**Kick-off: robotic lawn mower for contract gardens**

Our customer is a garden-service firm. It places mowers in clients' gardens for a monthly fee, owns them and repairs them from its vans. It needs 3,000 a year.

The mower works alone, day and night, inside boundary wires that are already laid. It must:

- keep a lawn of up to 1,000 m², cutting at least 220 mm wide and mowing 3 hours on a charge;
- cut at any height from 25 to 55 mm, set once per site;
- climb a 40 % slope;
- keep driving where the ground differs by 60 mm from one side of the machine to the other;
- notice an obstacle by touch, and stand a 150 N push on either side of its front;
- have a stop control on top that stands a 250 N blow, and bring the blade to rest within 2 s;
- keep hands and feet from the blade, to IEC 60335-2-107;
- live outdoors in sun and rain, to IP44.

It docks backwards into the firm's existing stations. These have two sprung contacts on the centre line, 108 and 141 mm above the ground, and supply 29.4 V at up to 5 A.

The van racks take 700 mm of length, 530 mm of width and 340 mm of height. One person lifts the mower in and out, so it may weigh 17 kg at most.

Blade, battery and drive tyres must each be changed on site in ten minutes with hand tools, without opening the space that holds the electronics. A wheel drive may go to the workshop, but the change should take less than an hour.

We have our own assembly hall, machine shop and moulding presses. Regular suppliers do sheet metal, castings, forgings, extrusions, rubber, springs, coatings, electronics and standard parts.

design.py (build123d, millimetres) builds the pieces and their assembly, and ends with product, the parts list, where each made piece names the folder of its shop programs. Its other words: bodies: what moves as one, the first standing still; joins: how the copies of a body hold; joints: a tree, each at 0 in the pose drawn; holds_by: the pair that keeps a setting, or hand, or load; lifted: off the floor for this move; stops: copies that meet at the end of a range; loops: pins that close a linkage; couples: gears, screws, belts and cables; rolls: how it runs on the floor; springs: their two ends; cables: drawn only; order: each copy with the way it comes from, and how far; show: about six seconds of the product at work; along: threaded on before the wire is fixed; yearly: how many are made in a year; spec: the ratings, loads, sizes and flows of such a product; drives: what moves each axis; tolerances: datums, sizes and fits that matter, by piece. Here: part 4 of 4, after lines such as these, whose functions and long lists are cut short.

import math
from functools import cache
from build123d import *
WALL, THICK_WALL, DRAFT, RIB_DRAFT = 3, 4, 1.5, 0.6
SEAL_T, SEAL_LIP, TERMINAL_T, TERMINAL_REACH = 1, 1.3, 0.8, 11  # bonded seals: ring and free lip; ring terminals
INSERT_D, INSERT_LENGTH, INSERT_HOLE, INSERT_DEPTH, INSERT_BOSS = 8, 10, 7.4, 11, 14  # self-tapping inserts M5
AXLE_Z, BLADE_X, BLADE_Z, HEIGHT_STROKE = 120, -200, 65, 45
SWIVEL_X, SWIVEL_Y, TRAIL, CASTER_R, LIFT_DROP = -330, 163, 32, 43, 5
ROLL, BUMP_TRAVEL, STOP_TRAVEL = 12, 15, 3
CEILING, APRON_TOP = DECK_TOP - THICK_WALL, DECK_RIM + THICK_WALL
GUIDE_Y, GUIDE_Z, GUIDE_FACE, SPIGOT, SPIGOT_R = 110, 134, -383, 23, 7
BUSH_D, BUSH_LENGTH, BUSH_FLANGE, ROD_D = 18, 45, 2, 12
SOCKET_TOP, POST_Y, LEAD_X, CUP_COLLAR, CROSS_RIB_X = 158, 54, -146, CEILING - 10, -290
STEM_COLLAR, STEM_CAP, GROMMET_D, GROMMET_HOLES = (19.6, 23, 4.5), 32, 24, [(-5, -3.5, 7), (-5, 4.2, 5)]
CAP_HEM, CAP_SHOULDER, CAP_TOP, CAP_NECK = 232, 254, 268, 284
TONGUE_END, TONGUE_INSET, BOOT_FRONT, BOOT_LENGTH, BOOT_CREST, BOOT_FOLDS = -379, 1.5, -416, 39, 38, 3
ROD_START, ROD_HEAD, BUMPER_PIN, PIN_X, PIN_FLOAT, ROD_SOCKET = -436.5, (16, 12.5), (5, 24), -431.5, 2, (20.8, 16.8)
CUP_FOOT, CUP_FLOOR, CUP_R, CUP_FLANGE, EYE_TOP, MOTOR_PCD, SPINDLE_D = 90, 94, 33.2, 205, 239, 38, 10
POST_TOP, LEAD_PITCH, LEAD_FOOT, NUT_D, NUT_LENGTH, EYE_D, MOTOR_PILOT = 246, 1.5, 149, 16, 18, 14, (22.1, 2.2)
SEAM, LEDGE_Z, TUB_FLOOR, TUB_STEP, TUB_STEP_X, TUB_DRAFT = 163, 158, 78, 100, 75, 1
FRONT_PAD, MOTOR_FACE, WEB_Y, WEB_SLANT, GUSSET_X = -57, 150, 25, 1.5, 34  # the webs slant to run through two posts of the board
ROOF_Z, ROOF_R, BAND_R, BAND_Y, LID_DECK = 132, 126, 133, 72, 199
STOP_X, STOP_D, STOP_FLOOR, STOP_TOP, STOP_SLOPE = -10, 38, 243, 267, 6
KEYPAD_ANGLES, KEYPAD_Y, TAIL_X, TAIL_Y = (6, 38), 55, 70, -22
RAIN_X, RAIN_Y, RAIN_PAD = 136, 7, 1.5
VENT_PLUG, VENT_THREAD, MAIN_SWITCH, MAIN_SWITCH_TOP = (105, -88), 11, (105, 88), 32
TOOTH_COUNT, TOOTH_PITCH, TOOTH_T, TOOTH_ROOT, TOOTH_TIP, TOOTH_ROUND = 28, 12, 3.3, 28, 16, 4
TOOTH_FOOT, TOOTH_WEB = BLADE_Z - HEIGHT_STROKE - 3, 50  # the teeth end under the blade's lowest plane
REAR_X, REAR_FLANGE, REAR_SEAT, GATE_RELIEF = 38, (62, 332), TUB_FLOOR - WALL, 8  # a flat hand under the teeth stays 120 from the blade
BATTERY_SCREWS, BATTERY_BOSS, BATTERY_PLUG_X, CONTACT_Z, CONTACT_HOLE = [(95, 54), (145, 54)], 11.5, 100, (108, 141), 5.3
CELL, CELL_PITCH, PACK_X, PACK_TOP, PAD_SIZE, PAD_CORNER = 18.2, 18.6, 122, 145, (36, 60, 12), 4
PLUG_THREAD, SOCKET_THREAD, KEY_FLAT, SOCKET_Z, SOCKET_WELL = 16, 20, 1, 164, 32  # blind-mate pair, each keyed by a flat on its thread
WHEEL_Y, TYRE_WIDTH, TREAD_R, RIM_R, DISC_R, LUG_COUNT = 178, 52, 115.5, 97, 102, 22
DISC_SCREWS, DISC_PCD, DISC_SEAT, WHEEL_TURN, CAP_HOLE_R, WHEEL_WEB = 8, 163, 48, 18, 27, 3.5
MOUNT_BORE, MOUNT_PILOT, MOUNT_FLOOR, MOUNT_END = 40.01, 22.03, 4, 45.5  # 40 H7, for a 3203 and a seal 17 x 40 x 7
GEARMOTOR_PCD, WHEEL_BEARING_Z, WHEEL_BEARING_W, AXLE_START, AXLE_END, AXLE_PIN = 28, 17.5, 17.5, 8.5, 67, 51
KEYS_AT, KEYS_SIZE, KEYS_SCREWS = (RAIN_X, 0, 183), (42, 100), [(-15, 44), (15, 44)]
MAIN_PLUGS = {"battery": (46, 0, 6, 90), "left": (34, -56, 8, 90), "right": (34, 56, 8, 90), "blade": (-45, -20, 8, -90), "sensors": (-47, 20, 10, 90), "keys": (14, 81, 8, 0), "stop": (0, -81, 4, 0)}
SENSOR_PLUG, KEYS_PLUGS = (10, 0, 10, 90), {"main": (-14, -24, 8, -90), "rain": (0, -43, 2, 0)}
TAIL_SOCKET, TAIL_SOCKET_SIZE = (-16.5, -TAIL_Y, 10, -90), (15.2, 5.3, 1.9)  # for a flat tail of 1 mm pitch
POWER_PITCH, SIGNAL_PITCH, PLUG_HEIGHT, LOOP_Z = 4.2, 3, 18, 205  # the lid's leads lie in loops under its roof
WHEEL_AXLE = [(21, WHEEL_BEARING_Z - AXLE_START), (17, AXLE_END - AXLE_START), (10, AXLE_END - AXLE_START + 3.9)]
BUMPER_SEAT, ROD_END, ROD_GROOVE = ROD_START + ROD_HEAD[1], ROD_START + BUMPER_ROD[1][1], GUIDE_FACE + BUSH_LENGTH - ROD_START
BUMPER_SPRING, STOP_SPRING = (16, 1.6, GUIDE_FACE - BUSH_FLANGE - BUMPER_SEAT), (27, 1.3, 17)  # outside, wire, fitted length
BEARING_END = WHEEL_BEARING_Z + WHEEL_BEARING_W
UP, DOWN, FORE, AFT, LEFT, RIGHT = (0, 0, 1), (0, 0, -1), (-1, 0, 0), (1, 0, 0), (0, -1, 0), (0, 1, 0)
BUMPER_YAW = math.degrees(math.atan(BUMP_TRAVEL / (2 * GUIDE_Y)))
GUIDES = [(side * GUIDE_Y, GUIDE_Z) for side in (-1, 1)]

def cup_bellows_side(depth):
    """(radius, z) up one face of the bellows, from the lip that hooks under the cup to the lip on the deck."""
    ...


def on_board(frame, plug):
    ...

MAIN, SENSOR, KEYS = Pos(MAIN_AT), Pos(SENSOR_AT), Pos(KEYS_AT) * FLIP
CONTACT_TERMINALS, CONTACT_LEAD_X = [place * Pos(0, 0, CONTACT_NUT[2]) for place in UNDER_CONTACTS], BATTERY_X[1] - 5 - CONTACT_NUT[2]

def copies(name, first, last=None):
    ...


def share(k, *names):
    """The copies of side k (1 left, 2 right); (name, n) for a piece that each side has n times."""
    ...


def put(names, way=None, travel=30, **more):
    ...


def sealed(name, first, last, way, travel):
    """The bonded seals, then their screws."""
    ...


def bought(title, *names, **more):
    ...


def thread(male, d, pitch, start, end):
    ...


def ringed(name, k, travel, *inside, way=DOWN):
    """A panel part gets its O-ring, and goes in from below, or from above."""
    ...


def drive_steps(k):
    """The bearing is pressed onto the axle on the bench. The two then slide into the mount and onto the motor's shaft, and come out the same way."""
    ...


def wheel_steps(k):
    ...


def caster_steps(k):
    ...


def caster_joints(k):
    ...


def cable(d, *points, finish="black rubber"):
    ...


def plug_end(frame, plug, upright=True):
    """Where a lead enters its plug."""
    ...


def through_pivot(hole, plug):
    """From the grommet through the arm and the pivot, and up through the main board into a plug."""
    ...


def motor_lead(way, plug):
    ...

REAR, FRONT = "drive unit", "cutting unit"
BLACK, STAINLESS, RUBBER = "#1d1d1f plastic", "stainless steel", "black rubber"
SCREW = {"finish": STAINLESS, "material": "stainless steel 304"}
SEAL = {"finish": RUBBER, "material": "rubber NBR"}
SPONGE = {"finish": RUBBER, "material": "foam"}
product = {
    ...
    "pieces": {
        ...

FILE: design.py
        **bought("shaft lip seal 17 x 40 x 7", "Axle seal", **SEAL), **bought("shaft lip seal 10 x 19 x 5", "Spindle seal", **SEAL),
        **bought("closed-cell EPDM sponge seal cord 3.5 mm, soft", "Tub seal", **SPONGE), **bought("closed-cell EPDM sponge seal cord 3.5 mm, soft, joined to a ring", "Cover seal", **SPONGE),
        **bought("closed-cell EPDM sponge seal cord 4 mm, soft, joined to a ring", "Tower seal", **SPONGE),
        **bought("ORING 50x2", "Mount O-ring"), **bought("ORING 46x2", "Housing O-ring"), **bought("ORING 42x2", "Arm O-ring"), **bought("ORING 29.5x2.5", "Pivot O-ring"), **bought("ORING 9.5x1.5", "Friction O-ring"),
        **bought("ORING 12x1.5", "Vent plug O-ring", "Stop switch O-ring"), **bought("ORING 16x1.5", "Main switch O-ring", "Battery plug O-ring"), **bought("ORING 20x1.5", "Battery socket O-ring"),
        **bought("MAGNET 8x10", "Bump magnet", "Lift magnet"), **bought("ISO2338 5x36", "Drive pin", **SCREW),
        **bought("slotted spring pin ISO 13337 5 x 24", "Bumper pin", finish=STAINLESS, material="stainless spring steel 301"),
        **bought("slotted spring pin ISO 8752 3 x 16", "Stop pin", finish=STAINLESS, material="stainless spring steel 301"),
        **bought("DIN6799 9", "Rod clip", "Stem clip", finish=STAINLESS),
        **bought("circlip DIN 471 28 x 1.5", "Pivot circlip", finish=STAINLESS, material="stainless spring steel 301"),
        **bought("circlip DIN 472 40 x 1.75", "Mount circlip", finish=STAINLESS, material="stainless spring steel 301"),
        **bought("circlip DIN 471 17 x 1", "Bearing circlip", finish=STAINLESS, material="stainless spring steel 301"),
        **bought("bonded seal 4.9 x 8.6 x 1", "Lid screw seal", "Cover screw seal", "Blade motor screw seal", "Electrode seal", **SEAL),
        **bought("bonded seal 5.7 x 10 x 1", "Post screw seal", "Contact seal", **SEAL),
        **bought("EPDM end cap 22.6 x 32", "Stem cap", finish=RUBBER, material="rubber EPDM"), **bought("cable tie 4.8 x 370", "Bellows tie", finish=BLACK, material="PA6"),
        **bought("cable tie 4.8 x 300", "Cup tie", finish=BLACK, material="PA6"),
        **bought("crimp ring terminal M4", "Electrode terminal", finish="zinc steel", material="copper"), **bought("crimp ring terminal M5", "Contact terminal", finish="zinc steel", material="copper"),
        **bought("washer DIN 9021 M6", "Wheel washer", **SCREW), **bought("washer DIN 9021 M4", "Axle end washer", **SCREW),
        **bought("TAPPING 4.8x16", "Mount screw", **SCREW), **bought("TAPPING 3.9x16", "Lid screw", "Cover screw", "Disc screw", **SCREW), **bought("TAPPING 3.9x13", "Cowl screw", "Finger guard screw", "Rear guard screw", **SCREW),
        **bought("TAPPING 2.9x9.5", "Main board screw", "Sensor board screw", "Keypad board screw", **SCREW), **bought("TAPPING 2.9x32", "Caster screw", **SCREW),
        **bought("ISO7380 M3x6", "Guard screw", **SCREW), **bought("ISO7380 M4x10", "Battery screw", "Blade motor screw", "Axle end screw", **SCREW),
        **bought("ISO7380 M5x12", "Housing screw", "Arm screw", "Post screw", "Blade screw", **SCREW),
        **bought("ISO7380 M6x12", "Wheel bolt", **SCREW), **bought("ISO4762 M3x8", "Gearmotor screw", **SCREW), **bought("ISO10642 M6x12", "Axle screw", **SCREW),
        **bought("ISO4026 M5x16", "Hub set screw", **SCREW),
        **bought("ISO10511 M4", "Electrode nut", **SCREW), **bought("ISO4035 M5", "Contact nut", **SCREW), **bought("ISO4035 M12x1", "Switch nut", "Vent nut", **SCREW), **bought("ISO4035 M16x1", "Main switch nut", **SCREW),
        **bought("self-tapping insert M4 x 8, outside 6.5", "Battery insert", threads=[thread(False, 4, 0.7, (0, 0, 0), (0, 0, -8)), thread(True, 6.5, -0.75, (0, 0, 0), (0, 0, -8))], **SCREW),
        **bought("self-tapping insert M5 x 10, outside 8", "Housing insert", "Arm insert", **SCREW,
                 threads=[thread(False, 5, 0.8, (0, 0, 0), (0, 0, -INSERT_LENGTH)), thread(True, INSERT_D, -1, (0, 0, 0), (0, 0, -INSERT_LENGTH))]),
    },
    "bodies": {
        REAR: ["Tub-1"],
        FRONT: ["Deck-1", "Deck cover-1", "Cover seal-1", "Tower seal-1", "Tower cap-1", "Cowl-1", "Arm-1", "Arm O-ring-1", "Pivot tube-1", "Pivot circlip-1", "Sensor board-1", "Sensor board plug-1", "Cup bellows-1",
                "Bellows tie-1", "Cable grommet-1", *copies("Stem cap", 1, 2), *copies("Arm insert", 1, 4), *copies("Post screw seal", 1, 4), *copies("Cover screw seal", 1, 8),
                *share(2, "Vent plug", "Vent plug O-ring", "Vent nut"), *copies("Arm screw", 1, 4), *copies("Guide bush", 1, 4), *copies("Guide post", 1, 2), *copies("Post screw", 1, 4), *copies("Sensor board screw", 1, 4),
                *copies("Cover screw", 1, 8), *copies("Cowl screw", 1, 4), *copies("Bumper spring", 1, 2), *copies("Bumper bellows", 1, 2)],
        "carrier": ["Motor cup-1", "Height nut-1", "Blade motor-1", "Spindle seal-1", "Cup tie-1", *copies("Eye bush", 1, 4), *copies("Blade motor screw", 1, 4), *copies("Blade motor screw seal", 1, 4)],
        "height screw": ["Height screw-1", "Friction O-ring-1", "Stop pin-1"],
        "blade": ["Blade motor shaft-1", "Blade hub-1", *copies("Hub set screw", 1), "Star blade-1", *copies("Blade screw", 1, 5)],
        "bumper": ["Bumper-1"],
        **{f"{hand} bumper rod": share(k, "Bumper rod", "Bumper pin", "Rod clip", "Bump magnet", "Bumper buffer") for k, hand in ((1, "left"), (2, "right"))},
        "stop button": ["Stop button-1", "Stop switch plunger-1"],
        **{f"{hand} wheel": share(k, "Gearmotor shaft", "Wheel axle", "Wheel bearing inner ring", "Bearing circlip", "Drive pin", "Wheel body", "Tyre", "Wheel disc", ("Disc screw", DISC_SCREWS),
                                  "Wheel washer", "Wheel bolt", "Hub cap") for k, hand in ((1, "left"), (2, "right"))},
        **{f"{hand} caster": [f"{hand.title()} caster arm-1", f"{hand.title()} caster guard-1", *share(k, "Caster stem", "Stem clip", "Lift magnet", ("Guard screw", 2), "Caster axle", "Axle washer",
                                                                                                    "Axle screw", "Axle end washer", "Axle end screw", ("Caster bearing inner ring", 2))] for k, hand in ((1, "left"), (2, "right"))},
        **{f"{hand} caster wheel": share(k, "Caster outer half", "Caster inner half", "Caster tyre", ("Caster screw", 4), ("Caster bearing outer ring", 2)) for k, hand in ((1, "left"), (2, "right"))},
    },
    "joins": [
        *[[c, "Deck-1", "press"] for c in copies("Guide bush", 1, 4)], ["Cup bellows-1", "Deck-1", "press"], ["Bellows tie-1", "Cup bellows-1", "tie"], ["Cup tie-1", "Motor cup-1", "tie"],
        *[[c, "Deck-1", "press"] for c in [*copies("Stem cap", 1, 2), "Cable grommet-1"]],
        ["Stop pin-1", "Height screw-1", "press"],
        *[[c, "Pivot housing-1", "press"] for c in copies("Pivot bush", 1, 2) + copies("Stop buffer", 1, 2)], ["Pivot tube-1", "Arm-1", "press"], ["Pivot circlip-1", "Pivot tube-1", "snap"],
        *[[c, "Motor cup-1", "press"] for c in [*copies("Eye bush", 1, 4), "Height nut-1", "Spindle seal-1"]],
        *[join for k in (1, 2) for join in (
            [*share(k, "Mount circlip", "Motor mount"), "snap"], [*share(k, "Wheel bearing inner ring", "Wheel axle"), "press"], [*share(k, "Axle seal", "Motor mount"), "press"],
            [*share(k, "Drive pin", "Wheel axle"), "press"], [*share(k, "Hub cap", "Wheel disc"), "snap"], [*share(k, "Bumper pin", "Bumper rod"), "press"], [*share(k, "Bumper buffer", "Bumper rod"), "press"],
            [f"Caster bearing outer ring-{2 * k - 1}", f"Caster outer half-{k}", "press"], [f"Caster bearing outer ring-{2 * k}", f"Caster inner half-{k}", "press"],
            [*share(k, "Lift magnet", "Caster stem"), "glue"], [*share(k, "Bump magnet", "Bumper rod"), "glue"], [*share(k, "Bearing circlip", "Wheel axle"), "snap"])],
        ["Caster stem-1", "Left caster arm-1", "weld"], ["Caster stem-2", "Right caster arm-1", "weld"],  # TIG, from below
        ["Battery tray-1", "Battery case-1", "weld"],  # ultrasonic
        ["Battery pack-1", "Battery tray-1", "glue"], ["Battery pad-1", "Battery pack-1", "glue"], ["Battery vent-1", "Battery case-1", "glue"],
        ["Keypad-1", "Lid-1", "glue"], ["Stop button-1", "Stop switch plunger-1", "glue"],
        *[[c, "Main board-1", "solder"] for c in ["Supply plug-1", *copies("Motor plug", 1, 3), "Sensor plug-1", "Keypad plug-1", "Stop plug-1"]],
        *[[c, "Keypad board-1", "solder"] for c in ("Keypad board plug-1", "Tail socket-1", "Rain plug-1")], ["Sensor board plug-1", "Sensor board-1", "solder"],
    ],
    "joints": [
        {"name": "left wheel", "type": "hinge", "on": REAR, "moves": "left wheel", "at": [0, -WHEEL_Y, AXLE_Z], "axis": LEFT},
        {"name": "right wheel", "type": "hinge", "on": REAR, "moves": "right wheel", "at": [0, WHEEL_Y, AXLE_Z], "axis": LEFT},
        {"name": "articulation", "type": "hinge", "on": REAR, "moves": FRONT, "at": [FRONT_PAD, 0, AXLE_Z], "axis": AFT, "range": [-ROLL, ROLL], "holds_by": "load", "lifted": True},
        {"name": "height key", "type": "hinge", "on": FRONT, "moves": "height screw", "at": [LEAD_X, 0, CAP_TOP], "axis": UP, "range": [0, 360 * HEIGHT_STROKE / LEAD_PITCH], "holds_by": ["Friction O-ring-1", "Tower cap-1"]},
        {"name": "cutting height", "type": "slide", "on": FRONT, "moves": "carrier", "at": [BLADE_X, 0, CUP_FLANGE], "axis": UP, "range": [-HEIGHT_STROKE, 0]},
        {"name": "blade", "type": "hinge", "on": "carrier", "moves": "blade", "at": [BLADE_X, 0, CUP_FLOOR], "axis": DOWN},
        *[{"name": f"{hand} bumper rod", "type": "slide", "on": FRONT, "moves": f"{hand} bumper rod", "at": [GUIDE_FACE, y, z], "axis": AFT, "range": [0, BUMP_TRAVEL]} for hand, (y, z) in zip(("left", "right"), GUIDES)],
        {"name": "bumper", "type": "hinge", "on": "left bumper rod", "moves": "bumper", "at": [PIN_X, *GUIDES[0]], "axis": UP, "range": [-BUMPER_YAW, BUMPER_YAW]},
        {"name": "stop button", "type": "slide", "on": REAR, "moves": "stop button", "at": [STOP_X, 0, STOP_FLOOR], "axis": UP, "range": [-STOP_TRAVEL, 0]},
        *caster_joints(1), *caster_joints(2),
    ],
    "loops": [{"between": ["bumper", "right bumper rod"], "type": "slot", "along": RIGHT, "at": [PIN_X, *GUIDES[1]], "axis": UP}],
    "stops": [
        {"joint": "articulation", "at": ROLL, "between": ["Arm-1", "Stop buffer-2"]}, {"joint": "articulation", "at": -ROLL, "between": ["Arm-1", "Stop buffer-1"]},
        {"joint": "cutting height", "at": 0, "between": ["Height nut-1", "Height screw-1"]}, {"joint": "cutting height", "at": -HEIGHT_STROKE, "between": ["Height nut-1", "Stop pin-1"]},
        *[stop for k, hand in ((1, "left"), (2, "right")) for stop in ({"joint": f"{hand} bumper rod", "at": 0, "between": [f"Rod clip-{k}", f"Guide bush-{k + 2}"]},
                                                                     {"joint": f"{hand} bumper rod", "at": BUMP_TRAVEL, "between": [f"Bumper buffer-{k}", "Deck-1"]})],
        {"joint": "stop button", "at": 0, "between": ["Stop switch plunger-1", "Stop switch-1"]}, {"joint": "stop button", "at": -STOP_TRAVEL, "between": ["Stop button-1", "Lid-1"]},
        *[{"joint": f"{hand} swivel.slide", "at": end, "between": share(k, piece, "Guide bush")} for k, hand in ((1, "left"), (2, "right")) for end, piece in ((0, "Caster stem"), (-LIFT_DROP, "Stem clip"))],
    ],
    "couples": [{"follows": "cutting height", "drive": "height key", "ratio": -LEAD_PITCH / 360, "between": ["Height nut-1", "Height screw-1"]}],
    "drives": [
        *[{"joint": f"{hand} wheel", "by": share(k, "Gearmotor", "Gearmotor shaft"), "rated": 4.7, "peak": 9, "speed": 216} for k, hand in ((1, "left"), (2, "right"))],
        {"joint": "blade", "by": ["Blade motor-1", "Blade motor shaft-1"], "rated": 0.3, "peak": 0.45, "speed": 18000},
    ],
    "rolls": {"along": FORE, "wheels": [["left wheel", "Tyre-1"], ["right wheel", "Tyre-2"], ["left caster wheel", "Caster tyre-1"], ["right caster wheel", "Caster tyre-2"]]},
    "springs": [
        *[{"copy": f"Bumper spring-{k}", "from": [f"{hand} bumper rod", [BUMPER_SEAT, *GUIDES[k - 1]]], "to": [FRONT, [GUIDE_FACE - BUSH_FLANGE, *GUIDES[k - 1]]]} for k, hand in ((1, "left"), (2, "right"))],
        {"copy": "Stop spring-1", "from": [REAR, [STOP_X, 0, STOP_FLOOR]], "to": ["stop button", [STOP_X, 0, STOP_FLOOR + STOP_SPRING[2]]]},
        *[{"copy": f"Bumper bellows-{k}", "from": ["bumper", [BOOT_FRONT, y, z]], "to": [FRONT, [BOOT_FRONT + BOOT_LENGTH, y, z]]} for k, (y, z) in enumerate(GUIDES, 1)],
        {"copy": "Cup bellows-1", "from": ["carrier", [BLADE_X, 0, cup_bellows_side(0)[0][1]]], "to": [FRONT, [BLADE_X, 0, CEILING - 0.5]]},
    ],
    # Rails: VBAT 25.9 V (29.4 full), 10 A peak, from the pack through its protection board, the blind-mate plug, the main switch (by the two 2.5 mm leads) and the main board's fuse;
    #   12 V and 5 V, 0.5 A each, from the main board's converters (gate drivers; Hall sensors, sensor board, buzzer); 3.3 V, 0.2 A from its regulator (controller, tilt sensor, radio).
    # Wheel motors, 1 A rated and 2 A peak each: a three-phase driver each on the main board, by the 6 mm leads (3 phases, 5 Hall wires); the controller brakes them by shorting the windings.
    # Blade motor, 4 A rated and 6 A peak: a bridge with a current shunt, by the 7 mm lead through the pivot (3 phases of 1 mm2, 5 Hall wires).
    # Boundary coils, lift and bump sensors: sensor board, by the 5 mm lead through the pivot to the controller's analogue inputs.
    # Keypad with its three lamps, rain electrodes, buzzer: keypad board, by the 4 mm lead (I2C). The controller's clock runs on a watch crystal and a coin cell.
    # Stop button: two NC contacts, by the 3.5 mm lead. Either one, opened, cuts the blade's drive at once; the controller brakes blade and wheels at their rated currents,
    #   and timers without the controller short the wheels' windings after 0.3 s and the blade's after 1.3 s. They stay shorted until the mower is started from the keypad.
    # Charge contacts: 29.4 V, 5 A. Minus goes to the pack; plus goes through the blind-mate plug to the main board's fuse, blocking diodes, switch and shunt, so it is dead outside the station.
    #   The board senses the station's voltage there, and the pack's thermistor by the 1.5 mm lead.
    # All leads are bought with their plugs on. Those of the blade and the sensors pass the pivot's bore, the larger first; those of the lid are long enough to plug in with the lid held 150 mm up.
    "cables": [
        motor_lead(LEFT, "left"), motor_lead(RIGHT, "right"),

        cable(7, ("carrier", (BLADE_X - 12, 4, CUP_FLOOR + 72 + PLUG_HEIGHT), UP), ("carrier", (BLADE_X - 12, 4, CUP_FLANGE + 10), UP), ("carrier", (BLADE_X + 16, -18, CAP_SHOULDER - 4), (54, -46, 0)), (FRONT, (BLADE_X + 42, -44, 205), DOWN),
              (FRONT, (BLADE_X + 60, -24, 178), (1, 1, -0.25)), *through_pivot(GROMMET_HOLES[0], "blade"), finish="#c8641e rubber"),
        cable(5, (FRONT, plug_end(SENSOR, SENSOR_PLUG, False), AFT), (FRONT, (BLADE_X - 52, 42, SOCKET_TOP), (1, 1, 0)), (FRONT, (BLADE_X, 76, SOCKET_TOP), AFT), (FRONT, (BLADE_X + 62, 36, SOCKET_TOP + 13), (1, -1.6, 0)),
              *through_pivot(GROMMET_HOLES[1], "sensors"), finish="grey rubber"),
        cable(7, (REAR, (BATTERY_PLUG_X, 0, SOCKET_Z + 16), UP), (REAR, (BATTERY_PLUG_X - 23, 0, SOCKET_Z + 39), FORE), (REAR, plug_end(MAIN, MAIN_PLUGS["battery"]), DOWN), finish="red rubber"),
        cable(2.5, (REAR, (BATTERY_PLUG_X, 8.5, SOCKET_Z + 13.5), RIGHT), (REAR, (BATTERY_PLUG_X, 64, LEDGE_Z + 12), RIGHT), (REAR, (MAIN_SWITCH[0], MAIN_SWITCH[1] - 3, TUB_STEP + MAIN_SWITCH_TOP), DOWN), finish="red rubber"),
        cable(2.5, (REAR, (MAIN_SWITCH[0], MAIN_SWITCH[1] + 3, TUB_STEP + MAIN_SWITCH_TOP), UP), (REAR, (80, 45, 186), (-0.7, -1, 0)), (REAR, Vector(plug_end(MAIN, MAIN_PLUGS["battery"])) + (0, 5, 0), DOWN), finish="red rubber"),
        cable(4, (REAR, plug_end(KEYS, KEYS_PLUGS["main"], False), FORE), (REAR, (86, 40, 198), (-0.5, 1, 0.5)), (REAR, (56, 120, LOOP_Z), (-0.4, 1, 0)), (REAR, (10, 140, LOOP_Z), FORE),
              (REAR, (-28, 110, LOOP_Z), LEFT), (REAR, (0, 82, LOOP_Z - 4), (1, 0, -0.3)), (REAR, plug_end(MAIN, MAIN_PLUGS["keys"]), DOWN), finish="grey rubber"),
        cable(3.5, (REAR, (STOP_X, 0, STOP_FLOOR - WALL - 24), DOWN), (REAR, (STOP_X, -16, LOOP_Z - 2), LEFT), (REAR, (-30, -110, LOOP_Z), LEFT), (REAR, (5, -140, LOOP_Z), AFT),
              (REAR, (40, -110, LOOP_Z), RIGHT), (REAR, (22, -82, LOOP_Z - 4), (-1, 0, -0.3)), (REAR, plug_end(MAIN, MAIN_PLUGS["stop"]), DOWN), finish="yellow rubber"),
        cable(0.5, (REAR, (TAIL_X, TAIL_Y, 245), DOWN), (REAR, (TAIL_X, TAIL_Y, 235), DOWN), (REAR, (TAIL_X + 16, TAIL_Y, 195), DOWN),
              (REAR, (on_board(KEYS, TAIL_SOCKET) * Pos(0, -TAIL_SOCKET_SIZE[1] / 2, TAIL_SOCKET_SIZE[2] / 2)).position, AFT), finish="white plastic"),
        *[cable(1.5, (REAR, (RAIN_X + side * TERMINAL_REACH, side * RAIN_Y, LID_DECK - 5.5), (side, 0, 0)), (REAR, (RAIN_X + side * 17, side * RAIN_Y + 7, LID_DECK - 7), RIGHT),
                (REAR, (RAIN_X + side * 3, 36, LID_DECK - 8), RIGHT), (REAR, (RAIN_X + side, 56, LID_DECK - 8), RIGHT),
                (REAR, (RAIN_X + side, 63, KEYS_AT[2] + 1), DOWN), (REAR, plug_end(KEYS, KEYS_PLUGS["rain"], False), LEFT), finish="blue rubber") for side in (-1, 1)],
        cable(2, (REAR, (CONTACT_LEAD_X, TERMINAL_REACH, CONTACT_Z[0]), RIGHT), (REAR, (PACK_X + 42, 22, CONTACT_Z[0]), FORE)),
        cable(2, (REAR, (CONTACT_LEAD_X, TERMINAL_REACH, CONTACT_Z[1]), RIGHT), (REAR, (PACK_X + 40, 35, PACK_TOP + 3), FORE), (REAR, (BATTERY_PLUG_X + 14, 35, PACK_TOP + 3), FORE),
              (REAR, (BATTERY_PLUG_X + 3, 5, PACK_TOP + 2.8), LEFT), finish="orange rubber"),
        *[cable(d, (REAR, (BATTERY_PLUG_X + dx, side * 5, PACK_TOP + 2.8), (0, side, 0)), (REAR, (BATTERY_PLUG_X + dx, side * 18, PACK_TOP), (0, side, -1)), finish=colour)
          for d, dx, side, colour in ((2, -3, -1, "black rubber"), (2, -3, 1, "red rubber"), (1.5, 3, -1, "white rubber"))],
    ],
    "order": [
        put("Tub-1"), put(copies("Battery insert", 1, 4), DOWN, 15), put(copies("Housing insert", 1, 4), FORE, 15), *ringed("Vent plug", 1, 15), put("Vent nut-1", UP, 15),
        *ringed("Main switch", 1, 35), put("Main switch nut-1", UP, 35), *ringed("Battery socket", 1, 25), put("Battery socket nut-1", UP, 15),
        put(copies("Finger guard", 1, 2), FORE), put(copies("Finger guard screw", 1, 4), FORE, 15),
        {"group": "pivot housing", "steps": [put("Pivot housing-1"), put("Pivot bush-1", FORE), put("Pivot O-ring-1", AFT, 35), put("Pivot bush-2", AFT), put("Housing O-ring-1", AFT, 55)]},
        put("@pivot housing", FORE, 60), put(copies("Housing screw", 1, 4), FORE, 30), put(copies("Stop buffer", 1, 2), FORE), *drive_steps(1), *drive_steps(2),
        {"group": "arm", "steps": [put("Pivot tube-1"), put("Arm-1", FORE, 35), put("Arm O-ring-1", UP, 10)]},
        {"group": "carrier", "steps": [put("Motor cup-1"), put(copies("Eye bush", 1, 2), DOWN, 20), put(copies("Eye bush", 3, 4), UP, 20), put("Height nut-1", DOWN), put("Spindle seal-1", DOWN, 10), put(["Blade motor-1", "Blade motor shaft-1"], UP, 150),
                                       *sealed("Blade motor screw", 1, 4, DOWN, 15), put("Height screw-1", UP, 80), put("Stop pin-1", LEFT, 20), put("Friction O-ring-1", UP, 25)]},
        {"group": "bumper", "steps": [put("Bumper-1"), put(copies("Bumper rod", 1, 2), AFT), put(copies("Bumper pin", 1, 2), DOWN, 45),
                                      put(copies("Bump magnet", 1, 2), AFT, 15), put(copies("Bumper spring", 1, 2), AFT, 105), put(copies("Bumper bellows", 1, 2), AFT, 95)]},
        {"group": "sensor board", "steps": [put("Sensor board-1"), put("Sensor board plug-1", UP, 10)]},
        {"group": "cutting unit", "steps": [
            put("Deck-1"), put(copies("Guide bush", 1, 2), DOWN, 50), put(copies("Guide bush", 3, 4), FORE, 50), put(copies("Arm insert", 1, 4), DOWN, 15), put("@arm", DOWN, 50),
            put(copies("Arm screw", 1, 4), DOWN, 15), put("Cable grommet-1", UP, 10),
            put(copies("Guide post", 1, 2), UP, 15), *sealed("Post screw", 1, 2, DOWN, 15), put("@carrier", UP, 180), put("Cup bellows-1", DOWN, 85), put(["Bellows tie-1", "Cup tie-1"], in_place="tied"),
            put("@bumper", FORE, 70), put(copies("Rod clip", 1, 2), DOWN, 35), put(copies("Bumper buffer", 1, 2), path=[[11, 0, 0], [0, 0, -40]]), *caster_steps(1), *caster_steps(2),
            put("@sensor board", UP, 10), put(copies("Sensor board screw", 1, 4), UP, 15)]},
        put("@cutting unit", FORE, 70), put("Pivot circlip-1", AFT, 8),
        {"group": "deck cover", "steps": [put("Deck cover-1"), *ringed("Vent plug", 2, 15, way=UP), put("Vent nut-2", DOWN, 15)]},
        put("Cover seal-1", UP, 150), put("@deck cover", UP, 150), *sealed("Cover screw", 1, 8, UP, 55), put("Tower seal-1", UP, 15), put("Tower cap-1", UP, 65), *sealed("Post screw", 3, 4, UP, 35),
        {"group": "main board", "steps": [put("Main board-1"), put(["Supply plug-1", *copies("Motor plug", 1, 3), "Sensor plug-1", "Keypad plug-1", "Stop plug-1"], UP, 10)]},
        put("@main board", UP), put(copies("Main board screw", 1, 8), UP, 15), put("Tub seal-1", UP, 25),
        {"group": "keypad board", "steps": [put("Keypad board-1"), put(["Keypad board plug-1", "Tail socket-1", "Rain plug-1"], DOWN, 10)]},
        {"group": "lid", "steps": [put("Lid-1"), put("Keypad-1", UP, 10), put(copies("Electrode seal", 1, 2), UP, 5), put(copies("Rain electrode", 1, 2), UP, 15),
                                   put(copies("Electrode terminal", 1, 2), DOWN, 10), put(copies("Electrode nut", 1, 2), DOWN, 10), *ringed("Stop switch", 1, 100, "Stop switch plunger-1"),
                                   put("Switch nut-1", UP), put("Stop spring-1", UP), put("Stop button-1", UP), put("@keypad board", DOWN), put(copies("Keypad board screw", 1, 4), DOWN, 15)]},
        put("@lid", UP, 60), put(copies("Lid screw", 1, 10), UP, 20), put(copies("Lid screw seal", 1, 2), DOWN, 80), put(copies("Lid screw", 11, 12), DOWN, 80), *wheel_steps(1), *wheel_steps(2),
        put("Blade hub-1", DOWN, 25), put(copies("Blade screw", 5), DOWN, 15), put(copies("Hub set screw", 1), AFT, 22), put("Star blade-1", DOWN, 40), put(copies("Blade screw", 1, 4), DOWN, 15),
        {"group": "battery case", "steps": [put("Battery case-1"), put(copies("Contact seal", 1, 2), AFT, 5), put(copies("Charge contact", 1, 2), AFT, 15),
                                            put(copies("Contact nut", 1, 2), FORE, 12), put(copies("Contact terminal", 1, 2), FORE, 12), put(copies("Contact nut", 3, 4), FORE, 12),
                                            *ringed("Battery plug", 1, 15, way=UP), put("Battery plug nut-1", DOWN, 10), put("Battery vent-1", UP, 5)]},
        {"group": "battery", "steps": [put("Battery tray-1"), put("Battery pack-1", UP), put("Battery pad-1", UP, 10), put("@battery case", UP, 70)]},
        put("@battery", DOWN, 80), put(copies("Battery screw", 1, 4), DOWN, 35), put("Rear guard-1", DOWN, 80), put(copies("Rear guard screw", 1, 4), DOWN, 15),
        put("Cowl-1", UP, 200), put(copies("Cowl screw", 1, 2), UP, 25), put(copies("Cowl screw", 3, 4), DOWN, 20),
    ],
    "show": [
        {"move": {"height key": 7200}, "seconds": 1.2},
        {"move": {"roll": 450, "blade": 2160}, "seconds": 1.8, "steady": True},
        {"move": {"left bumper rod": BUMP_TRAVEL, "right bumper rod": BUMP_TRAVEL / 3, "roll": 460, "blade": 2520}, "seconds": 0.3},
        {"move": {"left bumper rod": 0, "right bumper rod": 0, "roll": 250, "blade": 3600, "left swivel.turn": 180, "right swivel.turn": -180}, "seconds": 1.2},
        {"move": {"articulation": 8, "roll": 400, "blade": 4320, "left swivel.turn": 0, "right swivel.turn": 0}, "seconds": 0.8},
        {"move": {"articulation": 0, "roll": 550, "blade": 5040}, "seconds": 0.7},
    ],
    "spec": {"size": [635, 464, 300], "grams": 15300, "volts": 25.9, "watts": 55, "run_hours": 3, "ip": 44, "use": "outdoor",
             "loads": [*[{"joint": f"{hand} bumper rod", "newtons": 150} for hand in ("left", "right")], {"joint": "stop button", "newtons": 250}, {"joint": "articulation", "newton_metres": 16},
                       {"on": "Rear guard-1", "newtons": 150, "way": FORE, "at": [REAR_X + TOOTH_TIP / 2, TOOTH_PITCH / 2, TOOTH_FOOT + TOOTH_ROUND]}]},
    "tolerances": {  # the wheel's bearing: 40 H7 in the mount, 17 j5 on the ground axle
        "Motor mount": {"features": [{"at": [0, 0, BEARING_END - 5], "d": MOUNT_BORE, "size": [-0.01, 0.015]}]},
        "Wheel axle": {"features": [{"at": [0, WHEEL_AXLE[1][0] / 2, BEARING_END - AXLE_START - 5], "size": [-0.003, 0.005], "ra": 0.4}]}},
}
